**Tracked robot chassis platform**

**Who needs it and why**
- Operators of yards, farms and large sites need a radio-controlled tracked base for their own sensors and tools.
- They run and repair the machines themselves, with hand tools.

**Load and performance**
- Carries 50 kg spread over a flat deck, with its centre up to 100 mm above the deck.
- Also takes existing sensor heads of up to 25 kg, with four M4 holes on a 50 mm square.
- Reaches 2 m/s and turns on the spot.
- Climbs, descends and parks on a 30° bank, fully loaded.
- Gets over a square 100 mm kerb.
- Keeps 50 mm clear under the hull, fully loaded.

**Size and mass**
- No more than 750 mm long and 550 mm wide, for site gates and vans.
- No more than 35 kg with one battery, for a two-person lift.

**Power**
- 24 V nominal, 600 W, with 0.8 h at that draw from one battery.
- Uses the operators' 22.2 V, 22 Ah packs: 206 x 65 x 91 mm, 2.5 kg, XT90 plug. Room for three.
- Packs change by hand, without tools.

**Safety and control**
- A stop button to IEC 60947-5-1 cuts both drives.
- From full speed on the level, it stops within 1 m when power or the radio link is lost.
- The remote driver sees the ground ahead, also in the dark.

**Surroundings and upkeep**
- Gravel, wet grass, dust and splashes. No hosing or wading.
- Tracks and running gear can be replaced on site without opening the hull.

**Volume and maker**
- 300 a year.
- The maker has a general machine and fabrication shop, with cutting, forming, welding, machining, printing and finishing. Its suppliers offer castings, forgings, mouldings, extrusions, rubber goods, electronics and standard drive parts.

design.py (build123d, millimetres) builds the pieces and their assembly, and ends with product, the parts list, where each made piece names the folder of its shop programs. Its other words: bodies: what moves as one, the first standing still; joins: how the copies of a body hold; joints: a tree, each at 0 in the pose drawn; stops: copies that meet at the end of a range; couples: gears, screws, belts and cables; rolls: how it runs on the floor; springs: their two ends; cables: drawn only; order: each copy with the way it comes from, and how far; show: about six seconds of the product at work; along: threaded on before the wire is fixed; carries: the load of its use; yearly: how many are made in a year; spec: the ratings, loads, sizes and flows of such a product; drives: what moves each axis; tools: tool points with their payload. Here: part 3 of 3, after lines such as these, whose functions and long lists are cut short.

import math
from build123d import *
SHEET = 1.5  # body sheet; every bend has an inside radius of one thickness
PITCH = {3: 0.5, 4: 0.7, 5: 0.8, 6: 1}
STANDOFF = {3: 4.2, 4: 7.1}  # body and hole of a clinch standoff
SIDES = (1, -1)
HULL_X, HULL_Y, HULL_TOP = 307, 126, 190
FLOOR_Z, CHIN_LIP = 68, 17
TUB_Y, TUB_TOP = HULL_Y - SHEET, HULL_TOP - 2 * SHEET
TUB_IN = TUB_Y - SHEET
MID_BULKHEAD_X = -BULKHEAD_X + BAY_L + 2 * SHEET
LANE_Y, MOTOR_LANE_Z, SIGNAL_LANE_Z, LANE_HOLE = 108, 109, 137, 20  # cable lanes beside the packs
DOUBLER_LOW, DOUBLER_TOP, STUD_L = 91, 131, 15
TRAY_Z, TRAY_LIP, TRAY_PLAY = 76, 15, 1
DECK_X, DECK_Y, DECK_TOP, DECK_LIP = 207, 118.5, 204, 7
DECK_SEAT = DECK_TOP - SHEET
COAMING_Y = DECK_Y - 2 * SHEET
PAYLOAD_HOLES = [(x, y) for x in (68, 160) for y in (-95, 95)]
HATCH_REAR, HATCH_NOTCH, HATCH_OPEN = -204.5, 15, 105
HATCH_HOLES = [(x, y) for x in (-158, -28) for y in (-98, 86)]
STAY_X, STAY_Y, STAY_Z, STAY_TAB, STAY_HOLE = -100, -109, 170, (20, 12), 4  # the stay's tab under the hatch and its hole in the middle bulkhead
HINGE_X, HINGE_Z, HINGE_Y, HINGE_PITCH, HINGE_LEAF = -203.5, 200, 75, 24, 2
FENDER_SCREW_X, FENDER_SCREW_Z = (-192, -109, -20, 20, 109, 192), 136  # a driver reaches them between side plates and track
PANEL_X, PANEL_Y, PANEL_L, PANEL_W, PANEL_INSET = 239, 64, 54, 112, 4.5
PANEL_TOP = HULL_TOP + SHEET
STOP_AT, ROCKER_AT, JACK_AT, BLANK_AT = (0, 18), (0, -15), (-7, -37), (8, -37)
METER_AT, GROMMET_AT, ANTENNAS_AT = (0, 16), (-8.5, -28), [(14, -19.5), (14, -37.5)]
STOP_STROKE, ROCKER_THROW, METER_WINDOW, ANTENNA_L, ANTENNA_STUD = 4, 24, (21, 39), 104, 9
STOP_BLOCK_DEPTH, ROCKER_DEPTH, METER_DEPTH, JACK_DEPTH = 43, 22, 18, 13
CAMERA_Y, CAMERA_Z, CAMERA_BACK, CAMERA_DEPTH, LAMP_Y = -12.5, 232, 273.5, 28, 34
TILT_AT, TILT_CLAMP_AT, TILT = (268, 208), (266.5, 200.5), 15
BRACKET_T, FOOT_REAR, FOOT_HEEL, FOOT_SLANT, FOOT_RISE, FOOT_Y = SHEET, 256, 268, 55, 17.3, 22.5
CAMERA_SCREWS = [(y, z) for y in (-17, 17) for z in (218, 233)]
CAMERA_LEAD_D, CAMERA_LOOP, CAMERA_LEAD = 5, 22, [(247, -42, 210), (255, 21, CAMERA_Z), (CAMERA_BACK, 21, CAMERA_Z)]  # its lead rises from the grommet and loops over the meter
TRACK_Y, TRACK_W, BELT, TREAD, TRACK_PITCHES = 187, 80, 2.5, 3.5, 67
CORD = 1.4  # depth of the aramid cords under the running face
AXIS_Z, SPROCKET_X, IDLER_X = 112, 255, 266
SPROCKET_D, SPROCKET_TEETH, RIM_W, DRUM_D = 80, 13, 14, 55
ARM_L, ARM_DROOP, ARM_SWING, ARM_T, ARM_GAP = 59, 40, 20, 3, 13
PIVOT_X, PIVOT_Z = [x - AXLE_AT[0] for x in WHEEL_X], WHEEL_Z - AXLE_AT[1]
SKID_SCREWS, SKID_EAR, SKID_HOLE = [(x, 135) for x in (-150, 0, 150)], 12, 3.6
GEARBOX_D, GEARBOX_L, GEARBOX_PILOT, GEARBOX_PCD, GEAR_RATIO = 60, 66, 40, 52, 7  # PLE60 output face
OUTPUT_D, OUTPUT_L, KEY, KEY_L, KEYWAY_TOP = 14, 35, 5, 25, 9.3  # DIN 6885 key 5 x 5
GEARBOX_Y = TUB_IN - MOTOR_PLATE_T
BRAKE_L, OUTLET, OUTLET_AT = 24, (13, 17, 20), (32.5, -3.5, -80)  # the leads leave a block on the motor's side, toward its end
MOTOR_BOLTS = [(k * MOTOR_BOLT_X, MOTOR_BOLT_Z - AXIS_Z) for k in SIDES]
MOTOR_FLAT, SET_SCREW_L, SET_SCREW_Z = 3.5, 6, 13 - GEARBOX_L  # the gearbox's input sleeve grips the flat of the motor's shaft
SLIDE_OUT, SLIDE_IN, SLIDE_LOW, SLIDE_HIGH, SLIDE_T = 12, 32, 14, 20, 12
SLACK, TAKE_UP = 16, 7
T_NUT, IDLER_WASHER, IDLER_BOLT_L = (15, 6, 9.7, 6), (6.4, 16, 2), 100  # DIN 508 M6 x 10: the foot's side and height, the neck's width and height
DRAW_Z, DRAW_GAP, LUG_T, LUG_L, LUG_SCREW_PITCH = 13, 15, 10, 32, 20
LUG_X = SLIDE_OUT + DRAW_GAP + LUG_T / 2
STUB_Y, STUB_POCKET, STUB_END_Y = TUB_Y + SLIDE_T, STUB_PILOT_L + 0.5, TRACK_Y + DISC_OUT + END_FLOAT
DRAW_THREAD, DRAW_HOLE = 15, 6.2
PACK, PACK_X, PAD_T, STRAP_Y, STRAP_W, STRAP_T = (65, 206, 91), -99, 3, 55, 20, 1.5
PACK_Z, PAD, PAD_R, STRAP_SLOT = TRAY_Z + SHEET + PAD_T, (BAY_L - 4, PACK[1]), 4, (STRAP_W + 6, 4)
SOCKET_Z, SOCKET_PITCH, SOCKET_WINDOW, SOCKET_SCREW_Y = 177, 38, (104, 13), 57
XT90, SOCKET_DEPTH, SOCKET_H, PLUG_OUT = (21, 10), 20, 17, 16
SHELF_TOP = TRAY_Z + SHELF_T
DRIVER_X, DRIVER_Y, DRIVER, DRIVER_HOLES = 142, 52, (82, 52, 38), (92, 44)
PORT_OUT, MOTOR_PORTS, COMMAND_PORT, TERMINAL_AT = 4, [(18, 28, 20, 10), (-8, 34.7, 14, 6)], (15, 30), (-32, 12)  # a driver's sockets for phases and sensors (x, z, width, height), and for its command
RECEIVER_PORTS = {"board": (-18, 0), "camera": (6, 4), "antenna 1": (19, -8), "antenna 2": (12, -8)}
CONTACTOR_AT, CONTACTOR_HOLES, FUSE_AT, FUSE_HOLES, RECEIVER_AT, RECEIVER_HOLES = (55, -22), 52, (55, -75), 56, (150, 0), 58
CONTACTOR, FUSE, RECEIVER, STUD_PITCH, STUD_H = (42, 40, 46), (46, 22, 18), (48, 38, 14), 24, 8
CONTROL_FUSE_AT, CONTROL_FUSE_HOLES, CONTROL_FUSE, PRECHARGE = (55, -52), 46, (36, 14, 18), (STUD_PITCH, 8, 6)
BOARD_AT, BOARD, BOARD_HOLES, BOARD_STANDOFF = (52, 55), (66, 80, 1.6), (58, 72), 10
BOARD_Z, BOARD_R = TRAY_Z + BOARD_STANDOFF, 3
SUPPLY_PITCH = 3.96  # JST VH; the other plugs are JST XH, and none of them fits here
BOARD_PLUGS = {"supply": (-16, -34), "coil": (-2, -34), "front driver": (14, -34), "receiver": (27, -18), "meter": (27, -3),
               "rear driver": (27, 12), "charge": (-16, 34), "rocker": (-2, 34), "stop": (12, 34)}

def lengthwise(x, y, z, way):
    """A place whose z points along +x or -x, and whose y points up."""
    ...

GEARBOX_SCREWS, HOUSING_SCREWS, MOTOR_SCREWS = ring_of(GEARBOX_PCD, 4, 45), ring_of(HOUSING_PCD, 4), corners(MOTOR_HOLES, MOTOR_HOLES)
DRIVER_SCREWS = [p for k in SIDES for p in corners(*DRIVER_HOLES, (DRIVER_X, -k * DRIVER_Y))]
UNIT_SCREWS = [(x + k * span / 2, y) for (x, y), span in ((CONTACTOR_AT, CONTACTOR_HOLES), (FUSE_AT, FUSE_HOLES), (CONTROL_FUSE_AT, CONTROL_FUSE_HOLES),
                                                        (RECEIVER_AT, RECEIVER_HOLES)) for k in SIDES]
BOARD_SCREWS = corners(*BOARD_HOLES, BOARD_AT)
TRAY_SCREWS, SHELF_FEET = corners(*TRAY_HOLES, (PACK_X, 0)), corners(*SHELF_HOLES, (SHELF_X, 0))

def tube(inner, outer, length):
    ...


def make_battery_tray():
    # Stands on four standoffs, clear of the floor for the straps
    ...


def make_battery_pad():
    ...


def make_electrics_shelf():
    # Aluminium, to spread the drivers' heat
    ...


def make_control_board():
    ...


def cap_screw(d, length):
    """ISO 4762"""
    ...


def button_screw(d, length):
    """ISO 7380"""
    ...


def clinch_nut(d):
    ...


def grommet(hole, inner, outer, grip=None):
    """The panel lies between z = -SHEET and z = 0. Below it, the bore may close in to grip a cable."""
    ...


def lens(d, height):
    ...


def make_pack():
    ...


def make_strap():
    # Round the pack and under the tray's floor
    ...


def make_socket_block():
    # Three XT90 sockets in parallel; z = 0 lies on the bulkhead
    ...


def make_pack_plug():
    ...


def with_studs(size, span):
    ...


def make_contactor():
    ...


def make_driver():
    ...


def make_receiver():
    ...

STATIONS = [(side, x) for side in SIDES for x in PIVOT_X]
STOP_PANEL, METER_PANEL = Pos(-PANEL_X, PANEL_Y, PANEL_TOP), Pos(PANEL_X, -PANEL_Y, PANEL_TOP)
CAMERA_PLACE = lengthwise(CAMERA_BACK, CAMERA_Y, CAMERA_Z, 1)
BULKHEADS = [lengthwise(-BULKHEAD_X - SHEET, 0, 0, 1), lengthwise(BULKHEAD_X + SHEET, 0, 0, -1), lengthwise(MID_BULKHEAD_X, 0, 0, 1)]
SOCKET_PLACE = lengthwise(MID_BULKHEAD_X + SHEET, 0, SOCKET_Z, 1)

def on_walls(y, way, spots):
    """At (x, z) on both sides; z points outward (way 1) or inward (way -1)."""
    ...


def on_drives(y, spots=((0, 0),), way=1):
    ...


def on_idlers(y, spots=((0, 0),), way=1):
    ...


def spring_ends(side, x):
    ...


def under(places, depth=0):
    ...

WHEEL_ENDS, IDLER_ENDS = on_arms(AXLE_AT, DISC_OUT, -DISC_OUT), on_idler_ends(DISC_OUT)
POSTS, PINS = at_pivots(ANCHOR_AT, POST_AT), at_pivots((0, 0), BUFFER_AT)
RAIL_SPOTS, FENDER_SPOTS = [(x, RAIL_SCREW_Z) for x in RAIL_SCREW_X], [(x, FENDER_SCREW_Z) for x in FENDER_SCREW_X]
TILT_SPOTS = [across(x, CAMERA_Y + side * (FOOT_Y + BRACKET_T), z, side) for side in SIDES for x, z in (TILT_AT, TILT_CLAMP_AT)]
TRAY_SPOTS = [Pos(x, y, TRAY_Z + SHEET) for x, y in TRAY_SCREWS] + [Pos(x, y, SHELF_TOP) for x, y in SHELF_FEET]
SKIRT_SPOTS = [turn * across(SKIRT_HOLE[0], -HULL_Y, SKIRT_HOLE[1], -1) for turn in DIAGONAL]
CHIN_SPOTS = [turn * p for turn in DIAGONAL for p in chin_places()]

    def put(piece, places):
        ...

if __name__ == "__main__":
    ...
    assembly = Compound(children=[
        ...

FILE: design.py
        *put(lens(24, 4), [CAMERA_PLACE * Pos(k * LAMP_Y, 0, CAMERA_DEPTH - 2) for k in SIDES]),  # Camera lamp
        *put(button_screw(3, 8), [lengthwise(CAMERA_BACK - BRACKET_T, CAMERA_Y + y, z, -1) for y, z in CAMERA_SCREWS]),  # Camera screw

        Pos(0, 0, 0) * make_battery_tray(),  # Battery tray-1
        Pos(0, 0, TRAY_Z + SHEET) * make_battery_pad(),  # Battery pad-1
        Pos(PACK_X, 0, PACK_Z) * make_pack(),  # Battery pack-1
        *put(make_strap(), [Pos(PACK_X, k * STRAP_Y, TRAY_Z) for k in SIDES]),  # Strap
        SOCKET_PLACE * make_socket_block(),  # Socket block-1
        SOCKET_PLACE * make_pack_plug(),  # Pack plug-1
        *put(button_screw(3, 8), [lengthwise(MID_BULKHEAD_X, k * SOCKET_SCREW_Y, SOCKET_Z, -1) for k in SIDES]),  # Socket screw
        Pos(0, 0, TRAY_Z) * make_electrics_shelf(),  # Electrics shelf-1
        *put(button_screw(4, 8), TRAY_SPOTS),  # Tray screw
        *put(tube(4, STANDOFF[4], TRAY_Z - FLOOR_Z), [Pos(x, y, FLOOR_Z) for x, y in TRAY_SCREWS + SHELF_FEET]),  # Tray standoff

        *put(grommet(LANE_HOLE, 15, 23.5), [wall * Pos(LANE_Y, z, SHEET) for wall in BULKHEADS for z in (MOTOR_LANE_Z, SIGNAL_LANE_Z)]),  # Lane grommet
        *put(make_driver(), [Pos(DRIVER_X, -k * DRIVER_Y, SHELF_TOP) for k in SIDES]),  # Motor driver
        Pos(*CONTACTOR_AT, SHELF_TOP) * make_contactor(),  # Contactor-1
        Pos(*FUSE_AT, SHELF_TOP) * with_studs(FUSE, FUSE_HOLES),  # Main fuse-1
        Pos(*CONTROL_FUSE_AT, SHELF_TOP) * with_studs(CONTROL_FUSE, CONTROL_FUSE_HOLES),  # Control fuse-1
        Pos(*RECEIVER_AT, SHELF_TOP) * make_receiver(),  # Receiver-1
        *put(clinch_nut(3), under([Pos(x, y, TRAY_Z) for x, y in DRIVER_SCREWS + UNIT_SCREWS])),  # Shelf nut
        *put(cap_screw(3, 8), [Pos(x, y, SHELF_TOP + 3) for x, y in DRIVER_SCREWS + UNIT_SCREWS]),  # Shelf screw
        *put(tube(3, STANDOFF[3], BOARD_STANDOFF), [Pos(x, y, TRAY_Z) for x, y in BOARD_SCREWS]),  # Standoff
        Pos(*BOARD_AT, BOARD_Z) * make_control_board(),  # Control board-1
        *put(button_screw(3, 6), [Pos(x, y, BOARD_Z + BOARD[2]) for x, y in BOARD_SCREWS]),  # Board screw
    ])

# ---------------------------------------------------------------- the product

BLACK, ANODISED, ZINC, BRIGHT, PLASTIC = "#2e2c2a paint", "black anodised", "zinc steel", "stainless steel", "#1e1e20 plastic"
STEEL, ALLOY, SHEET_ALLOY, FREE_STEEL = "mild steel S235", "aluminium 6061-T6", "aluminium 5052-H32", "free-cutting steel 11SMnPb30"
MOTOR = "brushless DC motor, 57 mm frame, 24 V 300 W 3300 rpm, with spring-applied brake 2 N m 24 V 7 W, Hall sensors and incremental encoder"
GEARBOX = f"planetary gearbox PLE60, {GEAR_RATIO}:1, 25 N m"
CAMERA = "video camera 12 V 3 W with two LED lamps"
STOP = "emergency stop button, 22 mm, 40 mm mushroom head, latching, twist to release"
ROCKER = "rocker switch KCD4, 30 V 16 A"
METER = "battery meter, 6S, blue LED, 48 x 29"
HINGE = "zinc-plated steel hinge, 36 wide, leaves 2 thick"
SIDE_NAMES, FACES = ("left", "right"), ("outer", "inner")
ARMS = [f"{side} arm {k}" for side in SIDE_NAMES for k in (1, 2, 3, 4)]  # counted from the rear
DISCS = [f"{arm.replace('arm', 'wheel')} {face}" for arm in ARMS for face in FACES]
IDLERS = [f"{side} idler {face}" for side in SIDE_NAMES for face in FACES]


def made(material, finish, names):
    return {name: {"folder": name.lower().replace(" ", "_"), "material": material, "finish": finish} for name in names}


def standard(sizes, finish=BRIGHT):
    return {name: {"bought": size, "finish": finish} for name, size in sizes.items()}


def unit(bought, material, finish, grams, **more):
    return {"bought": bought, "material": material, "finish": finish, "grams": grams, **more}


def thread(d, start, end, male=False, pitch=None):
    return {"male": male, "d": d, "pitch": pitch or PITCH[d], "from": list(start), "to": list(end)}


def some(name, k, each=1):
    """The k-th lot of so many copies, counted from 0."""
    return [f"{name}-{k * each + i + 1}" for i in range(each)]


def one(name, k=0):
    return f"{name}-{k + 1}"


def every(name, count):
    return some(name, 0, count)


def step(copies, way=None, travel=40):
    return {"put": copies} if way is None else {"put": copies, "from": list(way), "travel": travel}


def group(name, *steps):
    return {"group": name, "steps": list(steps)}


def hinge(name, on, at, axis=(0, 1, 0), **more):
    return {"name": name, "type": "hinge", "on": on, "moves": name, "at": list(at), "axis": list(axis), **more}


def way_of(place):
    return tuple(round(v, 4) for v in place.z_axis.direction)


def spot(place):
    return tuple(place.position)


def back(way):
    return tuple(-v for v in way)


def each_own_way(name, places, travel=20):
    """Copies that go in along their own axes; those with one axis share a step."""
    ways = list(dict.fromkeys(way_of(p) for p in places))
    return [step([one(name, k) for k, p in enumerate(places) if way_of(p) == way], way, travel) for way in ways]


pieces = {
    **made(STEEL, BLACK, ["Tub", "Wall doubler", "End frame", "End bulkhead", "Middle bulkhead", "Side rail", "Nose cover", "Tail cover", "Fender", "Payload plate", "Hatch",
                          "Stay tab", "Inner plate", "Outer plate", "Arm plate", "Camera foot", "Camera cradle"]),
    **made("stainless steel 304", BRIGHT, ["Stop plate", "Meter plate"]),
    **made(ALLOY, ANODISED, ["Frame post", "Sprocket", "Bearing housing", "Idler slide", "Tension lug"]),
    **made(ALLOY, "aluminium", ["Cross bar", "Motor plate", "Nut plate"]),
    **made(SHEET_ALLOY, "aluminium", ["Battery tray", "Electrics shelf"]),
    **made(FREE_STEEL, ZINC, ["Frame pin", "Wheel axle", "Spring pin", "Idler spacer"]),
    **made("steel C45", ZINC, ["Drive shaft", "Idler axle"]),
    **made("phosphor bronze", "bronze", ["Pivot hub"]),
    **made("acetal (POM)", PLASTIC, ["Wheel disc", "Idler disc", "Skid"]),
    **made("spring steel", "blackened steel", ["Spring", "Nut cage"]),
    **made("rubber NR", "black rubber", ["Buffer"]),
    **made("foam", "black foam", ["Battery pad"]),
    **made("FR4", "green", ["Control board"]),
    # Posts, and screws without a lock nut, go in with medium threadlocker. The bearings are sealed on both sides. The idler screws are of class 80.
    **standard({"Rail screw": "ISO4762 M5x8", "Fender screw": "ISO7380 M5x8", "Chin screw": "ISO10642 M3x6", "Bar screw": "ISO4762 M3x8",
                "Deck screw": "ISO4762 M5x8", "Hinge screw": "ISO4762 M3x6", "Hatch screw": "ISO4762 M3x8", "Hatch nut": "ISO10511 M3", "Handle screw": "ISO7380 M4x10", "Handle nut": "ISO10511 M4",
                "Skid screw": "ISO7380 M3x10", "Pin screw": "ISO7380 M4x8", "Plate screw": "ISO4762 M4x8", "Wheel screw": "ISO4762 M5x10",
                "Wheel washer": "ISO7089 M5", "Sprocket screw": "ISO4762 M4x12", "Shaft screw": "ISO4762 M5x12", "Gearbox screw": "ISO4762 M5x10",
                "Motor screw": "ISO4762 M4x12", "Set screw": "ISO4026 M4x6", "Draw nut": "ISO7040 M6", "Idler screw": f"ISO4762 M6x{IDLER_BOLT_L}", "Panel screw": "ISO10642 M3x6",
                "Foot screw": "ISO4762 M3x8", "Tilt screw": "ISO4762 M3x8", "Tilt nut": "ISO10511 M3", "Camera screw": "ISO7380 M3x8",
                "Socket screw": "ISO7380 M3x8", "Tray screw": "ISO7380 M4x8", "Shelf screw": "ISO4762 M3x8", "Board screw": "ISO7380 M3x6", "Cage screw": "ISO7380 M3x6",
                "Socket nut": "ISO4035 M8x1", "Antenna nut": "ISO4035 M6", "Magnet": "MAGNET 10x3",
                "Wheel bearing inner": "BEARING 608", "Wheel bearing outer": "BEARING 608", "Idler bearing inner": "BEARING 6901",
                "Idler bearing outer": "BEARING 6901", "Drive bearing inner": "BEARING 6805", "Drive bearing outer": "BEARING 6805"}),
    **standard({"Cover bolt": "ISO4762 M6x12", "Housing screw": "ISO4762 M5x16", "Lug screw": "ISO4762 M5x20", "Draw screw": "ISO7380 M6x50",
                "Nut plate screw": "ISO7380 M5x10", "Skirt screw": "ISO7380 M3x6", "Charge socket": "JACK 5.5x2.1"}, "blackened steel"),
    **standard({"Rail nut": "CLINCH M5", "Fender nut": "CLINCH M5", "Deck nut": "CLINCH M5", "Chin nut": "CLINCH M3", "Skirt nut": "CLINCH M3", "Hinge nut": "CLINCH M3",
                "Panel nut": "CLINCH M3", "Shelf nut": "CLINCH M3", "Skid nut": "CLINCH M3", "Post stud": f"STUD M6x{STUD_L}",
                "Standoff": f"STANDOFF M3x{BOARD_STANDOFF}", "Tray standoff": f"STANDOFF M4x{TRAY_Z - FLOOR_Z}"}, ZINC),
    "Shaft washer": unit("large washer DIN 440 M5", "steel", ZINC, 3.6),
    "Idler washer": unit("large washer 6.4 x 16 x 2", "stainless steel", BRIGHT, 2.7),
    "Slot nut": unit("T-slot nut DIN 508 M6 x 10", "steel", "blackened steel", 15, threads=[thread(6, (0, 0, T_NUT[3]), (0, 0, -T_NUT[1]))]),
    "Shim": unit("support washer 8 x 12 x 2", "steel", ZINC, 1),
    "Track": unit(f"endless rubber track with wound aramid cords, {TRACK_W} wide, pitch 20, {TRACK_PITCHES} pitches", "rubber NR", "black rubber", 510),
    "Key": unit("parallel key DIN 6885 A 5 x 5 x 25", "steel C45", "steel", 4.7),
    "Shaft seal": unit("radial shaft seal 28 x 37 x 6", "rubber NBR", "black rubber", 6),
    "Motor": unit(MOTOR, "steel", "blackened steel", 1360),
    "Motor rotor": unit(MOTOR, "steel", "steel", 380),
    "Gearbox": unit(GEARBOX, "steel", "aluminium", 600, threads=[thread(5, (*p, 0), (*p, -10)) for p in GEARBOX_SCREWS]
                    + [thread(4, (*p, -GEARBOX_L), (*p, 10 - GEARBOX_L)) for p in MOTOR_SCREWS]),
    "Gearbox output": unit(GEARBOX, "steel", "steel", 240, threads=[thread(5, (0, 0, OUTPUT_L), (0, 0, OUTPUT_L - 12.5))]),
    "Gearbox input": unit(GEARBOX, "steel", "steel", 60, threads=[thread(4, (4, 0, SET_SCREW_Z), (10, 0, SET_SCREW_Z))]),
    "Hinge base": unit(HINGE, "steel", ZINC, 7),
    "Hinge leaf": unit(HINGE, "steel", ZINC, 16),
    "Handle": unit("webbing pull tab, 70 x 40 x 2, with two eyelets for M4", "fabric", "black fabric", 5),
    "Deck plug": unit("blanking grommet for a 4.5 mm hole", "rubber EPDM", "black rubber", 0.15),
    "Cable plug": unit("blanking grommet for a 25 mm hole", "rubber EPDM", "black rubber", 3),
    "Load label": unit("self-adhesive label, 90 x 24, printed: MAX 25 kg ON THIS PLATE ALONE", "PVC", "#e6b822 plastic", 1),
    "Stop collar": unit(STOP, "zinc", "chrome", 25, threads=[thread(22, (0, 0, 0), (0, 0, -14), True, 1)]),
    "Stop head": unit(STOP, "PA6", "#e8463a plastic", 12),
    "Stop contact block": unit("contact block with ring nut for a 22 mm stop button, normally closed, 24 V 10 A", "PA6", PLASTIC, 35, threads=[thread(22, (0, 0, -SHEET), (0, 0, -15), pitch=1)]),
    "Rocker case": unit(ROCKER, "PA6", PLASTIC, 11),
    "Rocker": unit(ROCKER, "PC", "#e03428 plastic", 3),
    "Dust cap": unit("dust cap for a 5.5 mm charging socket", "silicone", "black rubber", 0.5),
    "Blanking plug": unit("blanking grommet for an 8 mm hole", "rubber EPDM", "black rubber", 0.4),
    "Meter": unit(METER, "ABS", PLASTIC, 18),
    "Meter window": unit(METER, "PC", "#23237a plastic", 1),
    "Camera grommet": unit("cable grommet for a 14 mm hole", "rubber EPDM", "black rubber", 1),
    "Lane grommet": unit("cable grommet for a 20 mm hole", "rubber EPDM", "black rubber", 2),
    "Antenna": unit("2.4 GHz rod antenna with M6 panel stud", "TPE", "#2c2d32 plastic", 10, threads=[thread(6, (0, 0, 0), (0, 0, -ANTENNA_STUD), True)]),
    "Camera": unit(CAMERA, "ABS", "#2a2928 plastic", 62, threads=[thread(3, (y, z - CAMERA_Z, 0), (y, z - CAMERA_Z, 8)) for y, z in CAMERA_SCREWS]),
    "Camera lens": unit(CAMERA, "glass", "#0c0e18 plastic", 1),
    "Camera lamp": unit(CAMERA, "PC", "#dcdcd4 plastic", 2),
    "Battery pack": unit("lithium polymer battery 6S 22.2 V 22 Ah with protection board and thermistor", "PVC", "#28446c plastic", 2500),
    "Strap": unit("hook-and-loop battery strap, 20 wide", "fabric", "black fabric", 8, flexible=True),
    "Socket block": unit("three XT90-S anti-spark sockets in parallel, 90 A, panel mounting", "PA6", "#e6b822 plastic", 60, threads=[thread(3, (k * SOCKET_SCREW_Y, 0, 0), (k * SOCKET_SCREW_Y, 0, 8)) for k in SIDES]),
    "Pack plug": unit("XT90 battery plug, 90 A", "PA6", "#e6b822 plastic", 10),
    "Motor driver": unit("potted brushless motor driver 24 V, 20 A rated, 40 A peak, with booted studs, key-switch, Hall and encoder inputs and brake output", "aluminium", "#1c1c1e paint", 240),
    "Contactor": unit("sealed DC contactor 80 A, 24 V coil, with stud boots and precharge resistor 220 ohm 5 W", "PA6", PLASTIC, 160),
    "Main fuse": unit("MIDI fuse 32 V 50 A in its covered holder", "PA6", PLASTIC, 45),
    "Control fuse": unit("blade fuse 32 V 5 A in its covered holder", "PA6", PLASTIC, 18),
    "Receiver": unit("2.4 GHz control receiver and video link, 24 V supply, SBUS output", "ABS", PLASTIC, 25),
}
pieces["Idler slide"]["threads"] = [thread(6, *[(x, DRAW_Z, SLIDE_T / 2) for x in (SLIDE_OUT, SLIDE_OUT - DRAW_THREAD)])]

bodies = {
    "hull": ["Tub-1"],
    "hatch": ["Hatch-1", "Stay tab-1", "Handle-1", *every("Handle screw", 2), *every("Handle nut", 2), *some("Deck plug", 2, 4), *every("Hinge leaf", 2), *every("Hatch screw", 8), *every("Hatch nut", 8)],
    "camera": ["Camera cradle-1", "Camera-1", "Camera lens-1", *every("Camera lamp", 2), *every("Camera screw", 4)],
    "stop button": ["Stop head-1"],
    "rocker": ["Rocker-1"],
}
joints = [
    # Magnets hold the hatch shut. Its stay is taut at 100 degrees, before the heel meets the tail cover
    hinge("hatch", "hull", (HINGE_X, 0, HINGE_Z), (0, -1, 0), range=[0, HATCH_OPEN], holds_by="hand"),
    hinge("camera", "hull", (TILT_AT[0], CAMERA_Y, TILT_AT[1]), range=[-TILT, TILT], holds_by=["Camera cradle-1", "Camera foot-1"]),
    # The stop button latches, and is released by a twist
    {**hinge("stop button", "hull", spot(STOP_PANEL * Pos(STOP_AT)), (0, 0, -1), range=[0, STOP_STROKE], holds_by=["Stop head-1", "Stop collar-1"]), "type": "slide"},
    hinge("rocker", "hull", spot(STOP_PANEL * Pos(ROCKER_AT)), range=[0, ROCKER_THROW], holds_by=["Rocker-1", "Rocker case-1"]),
]
stops = [{"joint": "hatch", "at": 0, "between": ["Hatch-1", "Cross bar-1"]}, {"joint": "hatch", "at": HATCH_OPEN, "between": ["Hatch-1", "Tail cover-1"]}]
stops += [{"joint": "camera", "at": k * TILT, "between": ["Camera cradle-1", "Tilt screw-2"]} for k in SIDES]
stops += [{"joint": "stop button", "at": at, "between": ["Stop head-1", "Stop collar-1"]} for at in (0, STOP_STROKE)]
stops += [{"joint": "rocker", "at": at, "between": ["Rocker-1", "Rocker case-1"]} for at in (0, ROCKER_THROW)]
CLINCHED = [*[(copy, "Tub-1") for copy in every("Rail nut", 8) + every("Fender nut", 12) + every("Chin nut", 8) + every("Skirt nut", 2) + every("Tray standoff", 8)],
            *[(copy, one("Wall doubler", k)) for k in (0, 1) for copy in some("Post stud", k, len(POSTS))],
            *[(copy, one(("Outer plate", "Inner plate")[k % 2], k // 2)) for k in range(4) for copy in some("Skid nut", k, len(SKID_SCREWS))],
            *[(copy, one("Hinge base", k)) for k in (0, 1) for copy in some("Hinge nut", k, 2)],
            *zip(every("Panel nut", 8) + every("Deck nut", 2), ["Tail cover-1"] * 4 + ["Nose cover-1"] * 6),
            *[(copy, "Electrics shelf-1") for copy in every("Shelf nut", 16) + every("Standoff", 4)]]
CROSS_WALLS = [*every("End bulkhead", 2), "Middle bulkhead-1"]
joins = [[doubler, "Tub-1", "weld"] for doubler in every("Wall doubler", 2)]  # spot welds, in two rows at a pitch of 25
joins += [[wall, "Tub-1", "weld"] for wall in CROSS_WALLS + every("End frame", 2)] + [["Stay tab-1", "Hatch-1", "weld"]]  # TIG stitch welds; the end frames' are corner welds, dressed flush
joins += [[wall, doubler, "weld"] for wall in CROSS_WALLS for doubler in every("Wall doubler", 2)]  # TIG stitch welds
joins += [[fastener, sheet, "press"] for fastener, sheet in CLINCHED]  # clinched: the sheet flows into an undercut
joins += [[magnet, "Cross bar-1", "glue"] for magnet in every("Magnet", 2)] + [["Battery pad-1", "Battery tray-1", "glue"], ["Load label-1", "Payload plate-1", "glue"]]
joins += [[strap, held, "tie"] for strap in every("Strap", 2) for held in ("Battery pack-1", "Battery tray-1")]  # closed by hook and loop
joins += [["Rocker case-1", "Stop plate-1", "snap"], ["Meter-1", "Meter plate-1", "snap"]]
joins += [["Dust cap-1", "Charge socket-1", "press"], ["Pack plug-1", "Socket block-1", "press"]]  # both push in and pull out by hand
ABOVE, BELOW, AHEAD, ASTERN = (0, 0, 1), (0, 0, -1), (1, 0, 0), (-1, 0, 0)
couples, springs, drives, wheel_steps, motor_steps, drive_steps, side_steps, fender_steps = ([] for _ in range(8))


def hub_group(name, family, k, way):
    """A disc with its two bearings pressed in, one on the other."""
    bearing = lambda i: [one(f"{family} bearing {ring}", 2 * k + i) for ring in FACES]
    return group(name, step([one(f"{family} disc", k)]), step(bearing(1), way, 25), step(bearing(0), way, 20))


def skid_steps(k, way):
    count = len(SKID_SCREWS)
    return step(some("Skid nut", k, count), back(way), 8), step([one("Skid", k)], way, 10), step(some("Skid screw", k, count), way, 15)


for k, (arm, (side, x)) in enumerate(zip(ARMS, STATIONS)):
    track, out = k // 4, (0, side, 0)
    cheeks, hook, anchor = some("Arm plate", k, 2), *spring_ends(side, x)
    bodies[arm] = [*cheeks, one("Pivot hub", k), one("Wheel axle", k), one("Spring pin", k), *some("Shim", k, 2), *some("Wheel bearing inner", k, 4),
                   *some("Wheel washer", k, 2), *some("Wheel screw", k, 2)]
    joints.append(hinge(arm, "hull", (x, side * TRACK_Y, PIVOT_Z), range=[0, ARM_SWING]))
    stops += [{"joint": arm, "at": at, "between": [cheeks[0], one("Buffer", k)]} for at in (0, ARM_SWING)]
    joins += [[one(pin, k), cheek, "press"] for pin in ("Pivot hub", "Spring pin") for cheek in cheeks]
    joins.append([one("Buffer", k), one("Frame pin", 8 * track + 4 + k % 4), "press"])
    springs.append({"copy": one("Spring", k), "from": [arm, list(hook)], "to": ["hull", list(anchor)]})
    building = [step([cheeks[1]]), step([one(name, k) for name in ("Pivot hub", "Wheel axle", "Spring pin")], out), step([one("Spring", k)], out), step([cheeks[0]], out)]
    for i in (2 * k, 2 * k + 1):
        way = way_of(WHEEL_ENDS[i])
        bodies[DISCS[i]] = [one("Wheel disc", i), *some("Wheel bearing outer", i, 2)]
        joints.append(hinge(DISCS[i], arm, spot(WHEEL_ENDS[i])))
        joins += [[ring, one("Wheel disc", i), "press"] for ring in some("Wheel bearing outer", i, 2)]
        couples.append({"follows": DISCS[i], "drive": f"{SIDE_NAMES[track]} track", "between": [one("Wheel disc", i), one("Sprocket", track)], "belt": one("Track", track)})
        wheel_steps.append(hub_group(DISCS[i], "Wheel", i, way))
        building += [step([copy], way, 25) for copy in (one("Shim", i), f"@{DISCS[i]}", one("Wheel washer", i), one("Wheel screw", i))]
    wheel_steps.append(group(arm, *building))

for k, (name, side) in enumerate(zip(SIDE_NAMES, SIDES)):
    out, inward, outboard = (0, side, 0), (0, -side, 0), (-side, 0, 0)
    track, rotor, slide, draw = f"{name} track", f"{name} rotor", f"{name} tension", f"{name} draw screw"
    axis, bearing = spot(on_drives(TRACK_Y)[k]), [one(f"Drive bearing {ring}", k) for ring in FACES]
    bodies[track] = [*[one(piece, k) for piece in ("Sprocket", "Drive shaft", "Drive bearing inner", "Shaft washer", "Shaft screw", "Gearbox output", "Key")], *some("Sprocket screw", k, 3)]
    bodies[rotor] = [one("Motor rotor", k), one("Gearbox input", k), one("Set screw", k)]
    bodies[slide] = [*[one(piece, k) for piece in ("Idler slide", "Idler axle", "Idler spacer", "Idler washer", "Idler screw", "Slot nut")], *some("Idler bearing inner", k, 4)]
    bodies[draw] = [one("Draw screw", k), one("Draw nut", k)]  # the lock nut is the screw's collar, and turns with it
    joints += [hinge(track, "hull", axis), hinge(rotor, "hull", axis),
               hinge(draw, "hull", spot(on_idlers(TUB_Y + SLIDE_T / 2, [(LUG_X, DRAW_Z)])[k]), outboard, range=[-360 * TAKE_UP / PITCH[6], 360 * SLACK / PITCH[6]]),
               {**hinge(slide, "hull", spot(on_idlers(STUB_Y)[k]), outboard, range=[-SLACK, TAKE_UP], holds_by=[one("Slot nut", k), one("Nut plate", k)]), "type": "slide"}]
    stops += [{"joint": slide, "at": at, "between": [one("Idler slide", k), one("Nut plate", k)]} for at in (-SLACK, TAKE_UP)]
    couples += [{"follows": rotor, "drive": track, "ratio": GEAR_RATIO, "between": [one("Gearbox input", k), one("Gearbox output", k)], "unit": True},
                {"follows": slide, "drive": draw, "ratio": -PITCH[6] / 360, "between": [one("Idler slide", k), one("Draw screw", k)]}]
    joins += [[one(a, k), one(b, k), "press"] for a, b in (("Key", "Gearbox output"), ("Shaft seal", "Bearing housing"), ("Drive bearing inner", "Drive shaft"), ("Idler axle", "Idler slide"))]
    # 0.87 N m x 7 x 0.96 = 5.8 N m, and 15 N m at the driver's 40 A; 13 teeth x 20 mm x 462 rpm = 2 m/s.
    # Laden (79 kg), it asks 1.3 N m on the level, 2.9 to reach full speed in 2 s, 6.2 to turn on the spot and, briefly, 11.3 on 40 degrees.
    # The brake holds 2 x 7 = 14 N m without power, against 10.3 on 40 degrees; on the level it stops 79 kg from 2 m/s in 0.4 m.
    drives.append({"joint": track, "by": [one("Motor", k), one("Motor rotor", k)], "rated": 5.8, "peak": 15, "speed": 2770, "brake": True})
    for i in (2 * k, 2 * k + 1):
        bodies[IDLERS[i]] = [one("Idler disc", i), *some("Idler bearing outer", i, 2)]
        joints.append(hinge(IDLERS[i], slide, spot(IDLER_ENDS[i])))
        joins += [[ring, one("Idler disc", i), "press"] for ring in some("Idler bearing outer", i, 2)]
        couples.append({"follows": IDLERS[i], "drive": track, "between": [one("Idler disc", i), one("Sprocket", k)], "belt": one("Track", k)})
        wheel_steps.append(hub_group(IDLERS[i], "Idler", i, way_of(IDLER_ENDS[i])))
    motor_steps += [
        group(f"{name} gearmotor", step([one(piece, k) for piece in ("Gearbox", "Gearbox output", "Gearbox input")]), step([one("Key", k)], (-side, 0, 0), 10),
              step([one("Motor", k), one("Motor rotor", k)], inward), step(some("Motor screw", k, 4), inward, 15), step([one("Set screw", k)], (-side, 0, 0), 30),
              step([one("Motor plate", k)], out, 45), step(some("Gearbox screw", k, 4), out, 15)),
        {"put": [f"@{name} gearmotor"], "path": [[0, -side * 28, 0], [0, 0, 130]]},
        group(f"{name} spindle", step([one("Bearing housing", k)]), step(bearing, out, 25), step([one("Shaft seal", k)], out, 15), step([one("Drive shaft", k)], out, 90)),
        step([f"@{name} spindle"], out, 50), step(some("Housing screw", k, 4), out, 20), step([one("Shaft washer", k)], out, 60), step([one("Shaft screw", k)], out, 70),
    ]
    drive_steps += [
        group(f"{name} tensioner", step([one("Tension lug", k)]), step([one("Draw screw", k)], outboard, 50), step([one("Draw nut", k)], back(outboard), 40),
              group(f"{name} slide", step([one("Idler slide", k)]), step([one("Idler axle", k)], out, 15)), step([f"@{name} slide"], back(outboard), 35)),
        group(f"{name} nut plate", step([one("Nut plate", k)]), step([one("Slot nut", k)], inward, 8), step([one("Nut cage", k)], inward, 10), step(some("Cage screw", k, 2), inward, 10)),
        step([f"@{name} nut plate"], inward, 12), step(some("Nut plate screw", k, 2), out, 15), step([f"@{name} tensioner"], out, 20), step(some("Lug screw", k, 2), out, 25),
        *[step([copy], out, 60) for copy in (f"@{IDLERS[2 * k + 1]}", one("Idler spacer", k), f"@{IDLERS[2 * k]}", one("Idler washer", k))], step([one("Idler screw", k)], out, 110),
    ]
    side_steps += [
        step(some("Frame post", k, 8), out, 20),
        group(f"{name} inner frame", step([one("Inner plate", k)]), *skid_steps(2 * k + 1, inward), step(some("Frame pin", k, 8), out, 10),
              step(some("Pin screw", k, 8), inward, 15), step(some("Buffer", k, 4), out, 30)),
        step([f"@{name} inner frame"], out, 60), *[step([f"@{arm}"], out, 70) for arm in ARMS[4 * k:4 * k + 3]],
        # The left front arm's hook lies between the sprocket's flanges, so the two slide on together
        step([f"@{ARMS[4 * k + 3]}", one("Sprocket", k)], out, 80), step(some("Sprocket screw", k, 3), out, 30),
        group(f"{name} outer frame", step([one("Outer plate", k)]), *skid_steps(2 * k, out)),
        step([f"@{name} outer frame"], out), step(some("Plate screw", k, 16), out, 20),
        {"put": [one("Track", k)], "in_place": "wound"},  # the endless track is worked over the wheels with the idler slack
    ]
    fender_steps += [{"put": [one("Fender", k)], "path": [[0, side * 8, 0], [0, 0, 80]]}, step(some("Fender screw", k, len(FENDER_SCREW_X)), out, 12)]

order = [
    *[group(f"doubler {k + 1}", step([one("Wall doubler", k)]), step(some("Post stud", k, len(POSTS)), (0, -side, 0), 20)) for k, side in enumerate(SIDES)],
    step(["Tub-1"]), step(["@doubler 1"], (0, -1, 0), 20), step(["@doubler 2"], (0, 1, 0), 20), step(CROSS_WALLS + every("End frame", 2), ABOVE, 125),
    *each_own_way("Fender nut", on_walls(TUB_IN, -1, FENDER_SPOTS), 8),
    *each_own_way("Rail nut", on_walls(TUB_IN, -1, RAIL_SPOTS), 8), *each_own_way("Chin nut", under(CHIN_SPOTS), 8), *each_own_way("Skirt nut", under(SKIRT_SPOTS), 8),
    step(every("Tray standoff", 8), BELOW, 15), step(every("Lane grommet", 6), AHEAD, 10),
    *wheel_steps, *motor_steps, *drive_steps, *side_steps,
    group("electrics", step(["Electrics shelf-1"]), step(every("Shelf nut", 16) + every("Standoff", 4), BELOW, 15),
          step([*every("Motor driver", 2), "Contactor-1", "Main fuse-1", "Control fuse-1", "Receiver-1", "Control board-1"], ABOVE), step(every("Shelf screw", 16) + every("Board screw", 4), ABOVE, 15)),
    step(["@electrics"], ABOVE, 125),
    group("battery tray", step(["Battery tray-1"]), step(["Battery pad-1"], ABOVE)), step(["@battery tray"], ABOVE, 125),
    step(every("Tray screw", 8), ABOVE, 10),
    step(["Socket block-1"], AHEAD, 10), step(every("Socket screw", 2), ASTERN, 15),
    group("tail", step(["Tail cover-1"]), step(some("Panel nut", 0, 4), BELOW, 8)), step(["@tail"], ASTERN, 110),
    group("nose", step(["Nose cover-1"]), step(some("Panel nut", 1, 4) + every("Deck nut", 2), BELOW, 8)), step(["@nose"], AHEAD, 125),
    *each_own_way("Chin screw", CHIN_SPOTS), *each_own_way("Skirt screw", SKIRT_SPOTS, 8), *each_own_way("Cover bolt", on_drives(HULL_Y, MOTOR_BOLTS), 12),
    group("deck frame", step(["Cross bar-1"]), step(every("Magnet", 2), ABOVE, 10), step(["Side rail-1"], (0, 1, 0)), step(["Side rail-2"], (0, -1, 0)),
          *each_own_way("Bar screw", on_walls(COAMING_Y, 1, RAIL_SPOTS[:2]))),
    step(["@deck frame"], ABOVE, 50), *each_own_way("Rail screw", on_walls(HULL_Y, 1, RAIL_SPOTS), 10), *fender_steps,
    step(["Battery pack-1"], ABOVE, 130), {"put": every("Strap", 2), "in_place": "tied"}, {"put": ["Pack plug-1"], "path": [[-40, 0, 0], [0, 0, 50]]},
    group("lid", step(["Hatch-1"]), step(["Stay tab-1"], BELOW, 15), step(["Handle-1"], ABOVE), step(every("Handle screw", 2), ABOVE, 15), step(every("Handle nut", 2), BELOW, 15), step(some("Deck plug", 2, 4), ABOVE, 10),
          *[group(f"hinge {k + 1}", step([one("Hinge base", k), one("Hinge leaf", k)]), step(some("Hinge nut", k, 2), AHEAD, 30)) for k in (0, 1)],
          step(["@hinge 1"], BELOW, 15), step(["@hinge 2"], BELOW, 15), step(every("Hatch screw", 8), ABOVE, 10), step(every("Hatch nut", 8), BELOW, 15)),
    step(["@lid"], ABOVE, 30), step(every("Hinge screw", 4), ASTERN, 10),
    group("stop panel", step(["Stop plate-1"]), step(["Stop collar-1", "Stop head-1"], ABOVE, 20), step(["Stop contact block-1"], BELOW, 20),
          step(["Rocker case-1", "Rocker-1"], ABOVE, 30), step(["Charge socket-1"], ABOVE, 20), step(["Socket nut-1"], BELOW, 20), step(["Dust cap-1", "Blanking plug-1"], ABOVE, 10)),
    group("meter panel", step(["Meter plate-1"]), step(["Meter-1", "Meter window-1"], ABOVE, 25), step(["Camera grommet-1", *every("Antenna", 2)], ABOVE, 15), step(every("Antenna nut", 2), BELOW, 15)),
    step(["@stop panel"], ABOVE, 50), step(["@meter panel"], ABOVE, 30), step(every("Panel screw", 7), ABOVE, 10),
    group("camera", step(["Camera-1", "Camera lens-1", *every("Camera lamp", 2)]), step(["Camera cradle-1"], ASTERN, 10), step(every("Camera screw", 4), ASTERN, 10),
          step(["Camera foot-1"], BELOW, 25), *each_own_way("Tilt screw", TILT_SPOTS, 10), *each_own_way("Tilt nut", under(TILT_SPOTS), 8)),
    step(["@camera"], ABOVE, 20), step(["Foot screw-1"], ABOVE, 10),
    step(["Payload plate-1"], ABOVE, 20), step(every("Deck screw", 4), ABOVE, 15), step([*some("Deck plug", 0, 8), "Cable plug-1", "Load label-1"], ABOVE, 10),
]

BEND = 3.2  # a cable's bend radius, in diameters
RED, DARK, GREY = "#c0281e plastic", "black rubber", "#77797c plastic"


def lead(d, finish, *run, ends_on="hull"):
    """A cable along straight runs, with its corners rounded."""
    points = [Vector(p) for p in run]
    ways = [(b - a).normalized() for a, b in zip(points, points[1:])]
    marks = [(points[0], ways[0])]
    for p, a, b in zip(points[1:], ways, ways[1:]):
        cut = BEND * d * math.tan(math.radians(a.get_angle(b)) / 2)
        marks += [(p - a * cut, a), (p + b * cut, b)]
    through = [["hull", list(p), list(way)] for p, way in marks] + [[ends_on, list(points[-1]), list(ways[-1])]]
    return {"d": d, "finish": finish, "through": through}


def rise(at, *heights):
    return [(*at, z) for z in heights]


def plug(name):
    return [a + b for a, b in zip(BOARD_AT, BOARD_PLUGS[name])]


def from_plug(name, z):
    return rise(plug(name), BOARD_Z + BOARD[2], z)


def from_receiver(name, z):
    return rise([a + b for a, b in zip(RECEIVER_AT, RECEIVER_PORTS[name])], SHELF_TOP + RECEIVER[2] + PORT_OUT, z)


def up_to(panel, at, z, depth):
    return rise(spot(panel * Pos(at))[:2], z, PANEL_TOP - depth)


def stud(at, k, aside=0):
    return at[0] + k * STUD_PITCH / 2, at[1] + aside


# Rails:
#   Pack, 22 to 26 V, 27 A rated: XT90 plug, socket block, 50 A fuse, 80 A contactor, both drivers (6 mm2, then 4 mm2 to each; minus runs straight to the drivers).
#   Control, the same volts, 1.3 A: from behind the 50 A fuse through the 5 A fuse beside it to the board's 2 A fuse; through the rocker it feeds the meter, the regulator and the receiver.
#   Stop loop, 1 A: on through the stop button to the contactor's coil (0.15 A) and both drivers' key-switch inputs (0.4 A each), which feed their logic and their brakes.
#   Precharge: 220 ohm across the contactor keep the drivers' capacitors full while they are switched off; 0.11 A at most.
#   5 V, 0.1 A: the board's regulator, for its controller. 12 V, 0.25 A: the receiver's own converter, for the camera and its lamps.
#   Charge, 25.2 V, 2 A: socket on the stop plate, through the board's 3 A fuse and back along the control rail to the packs.
# Left and right motor: a driver each (20 A rated, 40 A peak), by a cable of 3 x 2.5 mm2 with 2 x 0.5 for the brake; Hall sensors and encoder to the same driver by a screened cable.
# Drivers' commands: from the board's controller, which mixes the receiver's SBUS channels, holds the speed to 2 m/s and ramps to zero when the link is lost.
# It stops at 0.25 g, or at 0.05 g where the board's tilt sensor finds a bank. There is no fan.
# Brakes: a driver lifts its brake only while it drives, so no motor stands stalled on a slope.
# Stop button, rocker, a blown fuse or a tripped pack: each opens the contactor, switches off both drivers even if the contactor sticks, and lets both brakes close.
DRIVER_TOP, FUSE_TOP, CONTACTOR_TOP = (SHELF_TOP + case[2] + STUD_H for case in (DRIVER, FUSE, CONTACTOR))
COMMAND_X, COMMAND_Z, POWER_X = DRIVER_X - DRIVER[0] / 2 - PORT_OUT, SHELF_TOP + COMMAND_PORT[1], DRIVER_X + TERMINAL_AT[0]
BLOCK_X, BLOCK_UNDER = MID_BULKHEAD_X + SHEET, SOCKET_Z - SOCKET_H / 2
PLUS_PIN, MINUS_PIN = [(plug("supply")[0] - k * SUPPLY_PITCH / 2, plug("supply")[1]) for k in SIDES]
LOW_RUN, MID_RUN, HIGH_RUN = 125, 152, 168  # heights at which leads cross the bay; all that follows lies under the covers
cables = []
for side in SIDES:
    x, lane, out, pole = side * (SPROCKET_X - OUTLET_AT[0] - 1), -side * LANE_Y, -side * (DRIVER_Y + DRIVER[1] / 2 + PORT_OUT), side * XT90[0] / 4
    for (port_x, port_z, *_), d, finish in zip(MOTOR_PORTS, (8, 5), (DARK, GREY)):
        z = SHELF_TOP + port_z
        cables.append(lead(d, finish, (x, side * (GEARBOX_Y - GEARBOX_L + OUTLET_AT[2]), z), (x, lane, z), (DRIVER_X + port_x, lane, z), (DRIVER_X + port_x, out, z)))
    out_x, out_y = stud(CONTACTOR_AT, -1)
    cables += [
        lead(5, RED if side > 0 else DARK, (PACK_X + PACK[0] / 2, pole, MID_RUN), (-54, pole, MID_RUN), (-26, pole, SOCKET_Z), (BLOCK_X - PLUG_OUT, pole, SOCKET_Z)),
        lead(4, RED, *rise((out_x, out_y + side * 2.2), CONTACTOR_TOP, HIGH_RUN), *rise((POWER_X, side * (DRIVER_Y - TERMINAL_AT[1])), HIGH_RUN, DRIVER_TOP)),
        lead(4, DARK, (BLOCK_X + SOCKET_DEPTH, side * 42, SOCKET_Z), (45, side * 42, SOCKET_Z), *rise((POWER_X, side * (DRIVER_Y + TERMINAL_AT[1])), SOCKET_Z, DRIVER_TOP)),
    ]

cables += [
    lead(5, RED, *rise((BLOCK_X + SOCKET_DEPTH / 2, -45), BLOCK_UNDER, MID_RUN), *rise(stud(FUSE_AT, -1), LOW_RUN, FUSE_TOP)),
    lead(5, RED, *rise(stud(FUSE_AT, 1, -1.5), FUSE_TOP, MID_RUN), *rise(stud(CONTACTOR_AT, 1), MID_RUN, CONTACTOR_TOP)),
    lead(3, RED, *rise(stud(FUSE_AT, 1, 3), FUSE_TOP, FUSE_TOP + 12), *rise(stud(CONTROL_FUSE_AT, 1), FUSE_TOP + 12, FUSE_TOP)),
    lead(3, RED, *rise(stud(CONTROL_FUSE_AT, -1), FUSE_TOP, 140), (PLUS_PIN[0], CONTACTOR_AT[1] - 8, 140), *rise(PLUS_PIN, 140, BOARD_Z + BOARD[2])),
    lead(3, DARK, *rise(MINUS_PIN, BOARD_Z + BOARD[2], MID_RUN), *rise((BLOCK_X + SOCKET_DEPTH / 2, 34), MID_RUN, BLOCK_UNDER)),
    lead(3, DARK, *from_plug("coil", COMMAND_Z), (plug("coil")[0], CONTACTOR_AT[1] + CONTACTOR[1] / 2, COMMAND_Z)),
    lead(3, GREY, *from_plug("front driver", COMMAND_Z), (86, plug("front driver")[1], COMMAND_Z), *[(x, COMMAND_PORT[0] - DRIVER_Y, COMMAND_Z) for x in (86, COMMAND_X)]),
    lead(3, GREY, *from_plug("rear driver", COMMAND_Z), (COMMAND_X, COMMAND_PORT[0] + DRIVER_Y, COMMAND_Z)),
    lead(4, GREY, *from_plug("receiver", LOW_RUN), *from_receiver("board", LOW_RUN)[::-1]),  # three cores: 24 V, ground, SBUS
    lead(3, DARK, *from_plug("meter", 133), (184, plug("meter")[1], 133), (184, -LANE_Y, 133), (222, -LANE_Y, 133), (222, -80, 133), (222, -60, 158), *up_to(METER_PANEL, METER_AT, 158, METER_DEPTH)),
    lead(3, DARK, *from_plug("charge", 134), (20, LANE_Y - 2, 134), (-215, LANE_Y - 2, 134), (-215, 27, MID_RUN), *up_to(STOP_PANEL, JACK_AT, MID_RUN, JACK_DEPTH)),
    lead(3, DARK, *from_plug("rocker", 140), (25, LANE_Y - 2, 140), (-220, LANE_Y - 2, 140), (-220, 62, 156), *up_to(STOP_PANEL, ROCKER_AT, 156, ROCKER_DEPTH)),
    lead(3, DARK, *from_plug("stop", SIGNAL_LANE_Z), *[(x, LANE_Y + 2.5, SIGNAL_LANE_Z) for x in (40, -PANEL_X)], *up_to(STOP_PANEL, STOP_AT, SIGNAL_LANE_Z, STOP_BLOCK_DEPTH)),
    *[lead(2.8, DARK, *from_receiver(port, 136), (RECEIVER_AT[0] + RECEIVER_PORTS[port][0], y, 136), (215, y, 136), *up_to(METER_PANEL, at, 136, ANTENNA_STUD))
      for port, y, at in zip(("antenna 1", "antenna 2"), (4 - LANE_Y, -4 - LANE_Y), ANTENNAS_AT)],
    lead(CAMERA_LEAD_D, DARK, *from_receiver("camera", 141), *[(x, -LANE_Y, 141) for x in (RECEIVER_AT[0] + RECEIVER_PORTS["camera"][0], PANEL_X + GROMMET_AT[0])],
         *up_to(METER_PANEL, GROMMET_AT, 172, -CAMERA_LOOP), *CAMERA_LEAD, ends_on="camera"),
]

# The hatch's stay: coated wire rope, 254 long, that hangs beside the packs. A hand's 100 N on the handle put 195 N on it
# Its loop through the tab and the swaged stop behind the bulkhead are left out
cables.append(lead(1.5, GREY, (MID_BULKHEAD_X + SHEET, STAY_Y, STAY_Z), (-10, STAY_Y, STAY_Z), (-30, STAY_Y, 87), (-88, STAY_Y, 87), (STAY_X, STAY_Y, DECK_SEAT - STAY_TAB[1]), ends_on="hatch"))

RUN = 500
RUN_TURN = round(math.degrees(RUN / (SPROCKET_D / 2 + CORD)))

product = {
    "name": "Tracked robot chassis",
    "yearly": 300,
    "pieces": pieces, "bodies": bodies, "joins": joins, "joints": joints, "stops": stops, "couples": couples, "springs": springs,
    "drives": drives, "cables": cables, "order": order,
    "rolls": {"along": [1, 0, 0], "wheels": []},  # it runs on its tracks: no wheel touches the floor
    # With 50 kg amid the deck it tips forward at 42 degrees, or at 33 if the load's centre is 100 above the deck; a load on the payload plate alone, at 26 and 20.
    "tools": [{"on": "Payload plate-1", "at": [sum(x for x, _ in PAYLOAD_HOLES + HATCH_HOLES) / 8, 0, DECK_TOP], "payload_kg": 50}],
    "carries": [{"on": ["Payload plate-1", "Hatch-1"], "newtons": 490}],
    "show": [
        {"move": {"roll": RUN, "left track": RUN_TURN, "right track": RUN_TURN, "camera": TILT}, "seconds": 1.6},
        {"move": {"roll": 0, "left track": 0, "right track": 0, "camera": 0, **{arm: ARM_SWING for arm in ARMS[1::2]}}, "seconds": 1.6},
        {"move": {"left track": 360, "right track": -360, **{arm: ARM_SWING * (k % 2 == 0) for k, arm in enumerate(ARMS)}}, "seconds": 1},
        {"move": {"stop button": STOP_STROKE, "hatch": HATCH_OPEN, **{arm: 0 for arm in ARMS}}, "seconds": 1.2},
        {"move": {"stop button": 0, "hatch": 0}, "seconds": 0.9},
    ],
    "spec": {"size": [650, 480, None], "grams": 25500, "volts": 24, "watts": 600, "run_hours": 0.8,  # 23 kg net, and one pack of 2.5 kg
             "loads": [{"on": "Idler axle-1", "newtons": 880, "way": [1, 0, 0], "at": [-IDLER_X, TRACK_Y, AXIS_Z]},  # both runs of a track at peak torque
                       {"on": "Payload plate-1", "newtons": 490, "way": [0, 0, -1]}]},  # the whole payload on the fixed plate
}
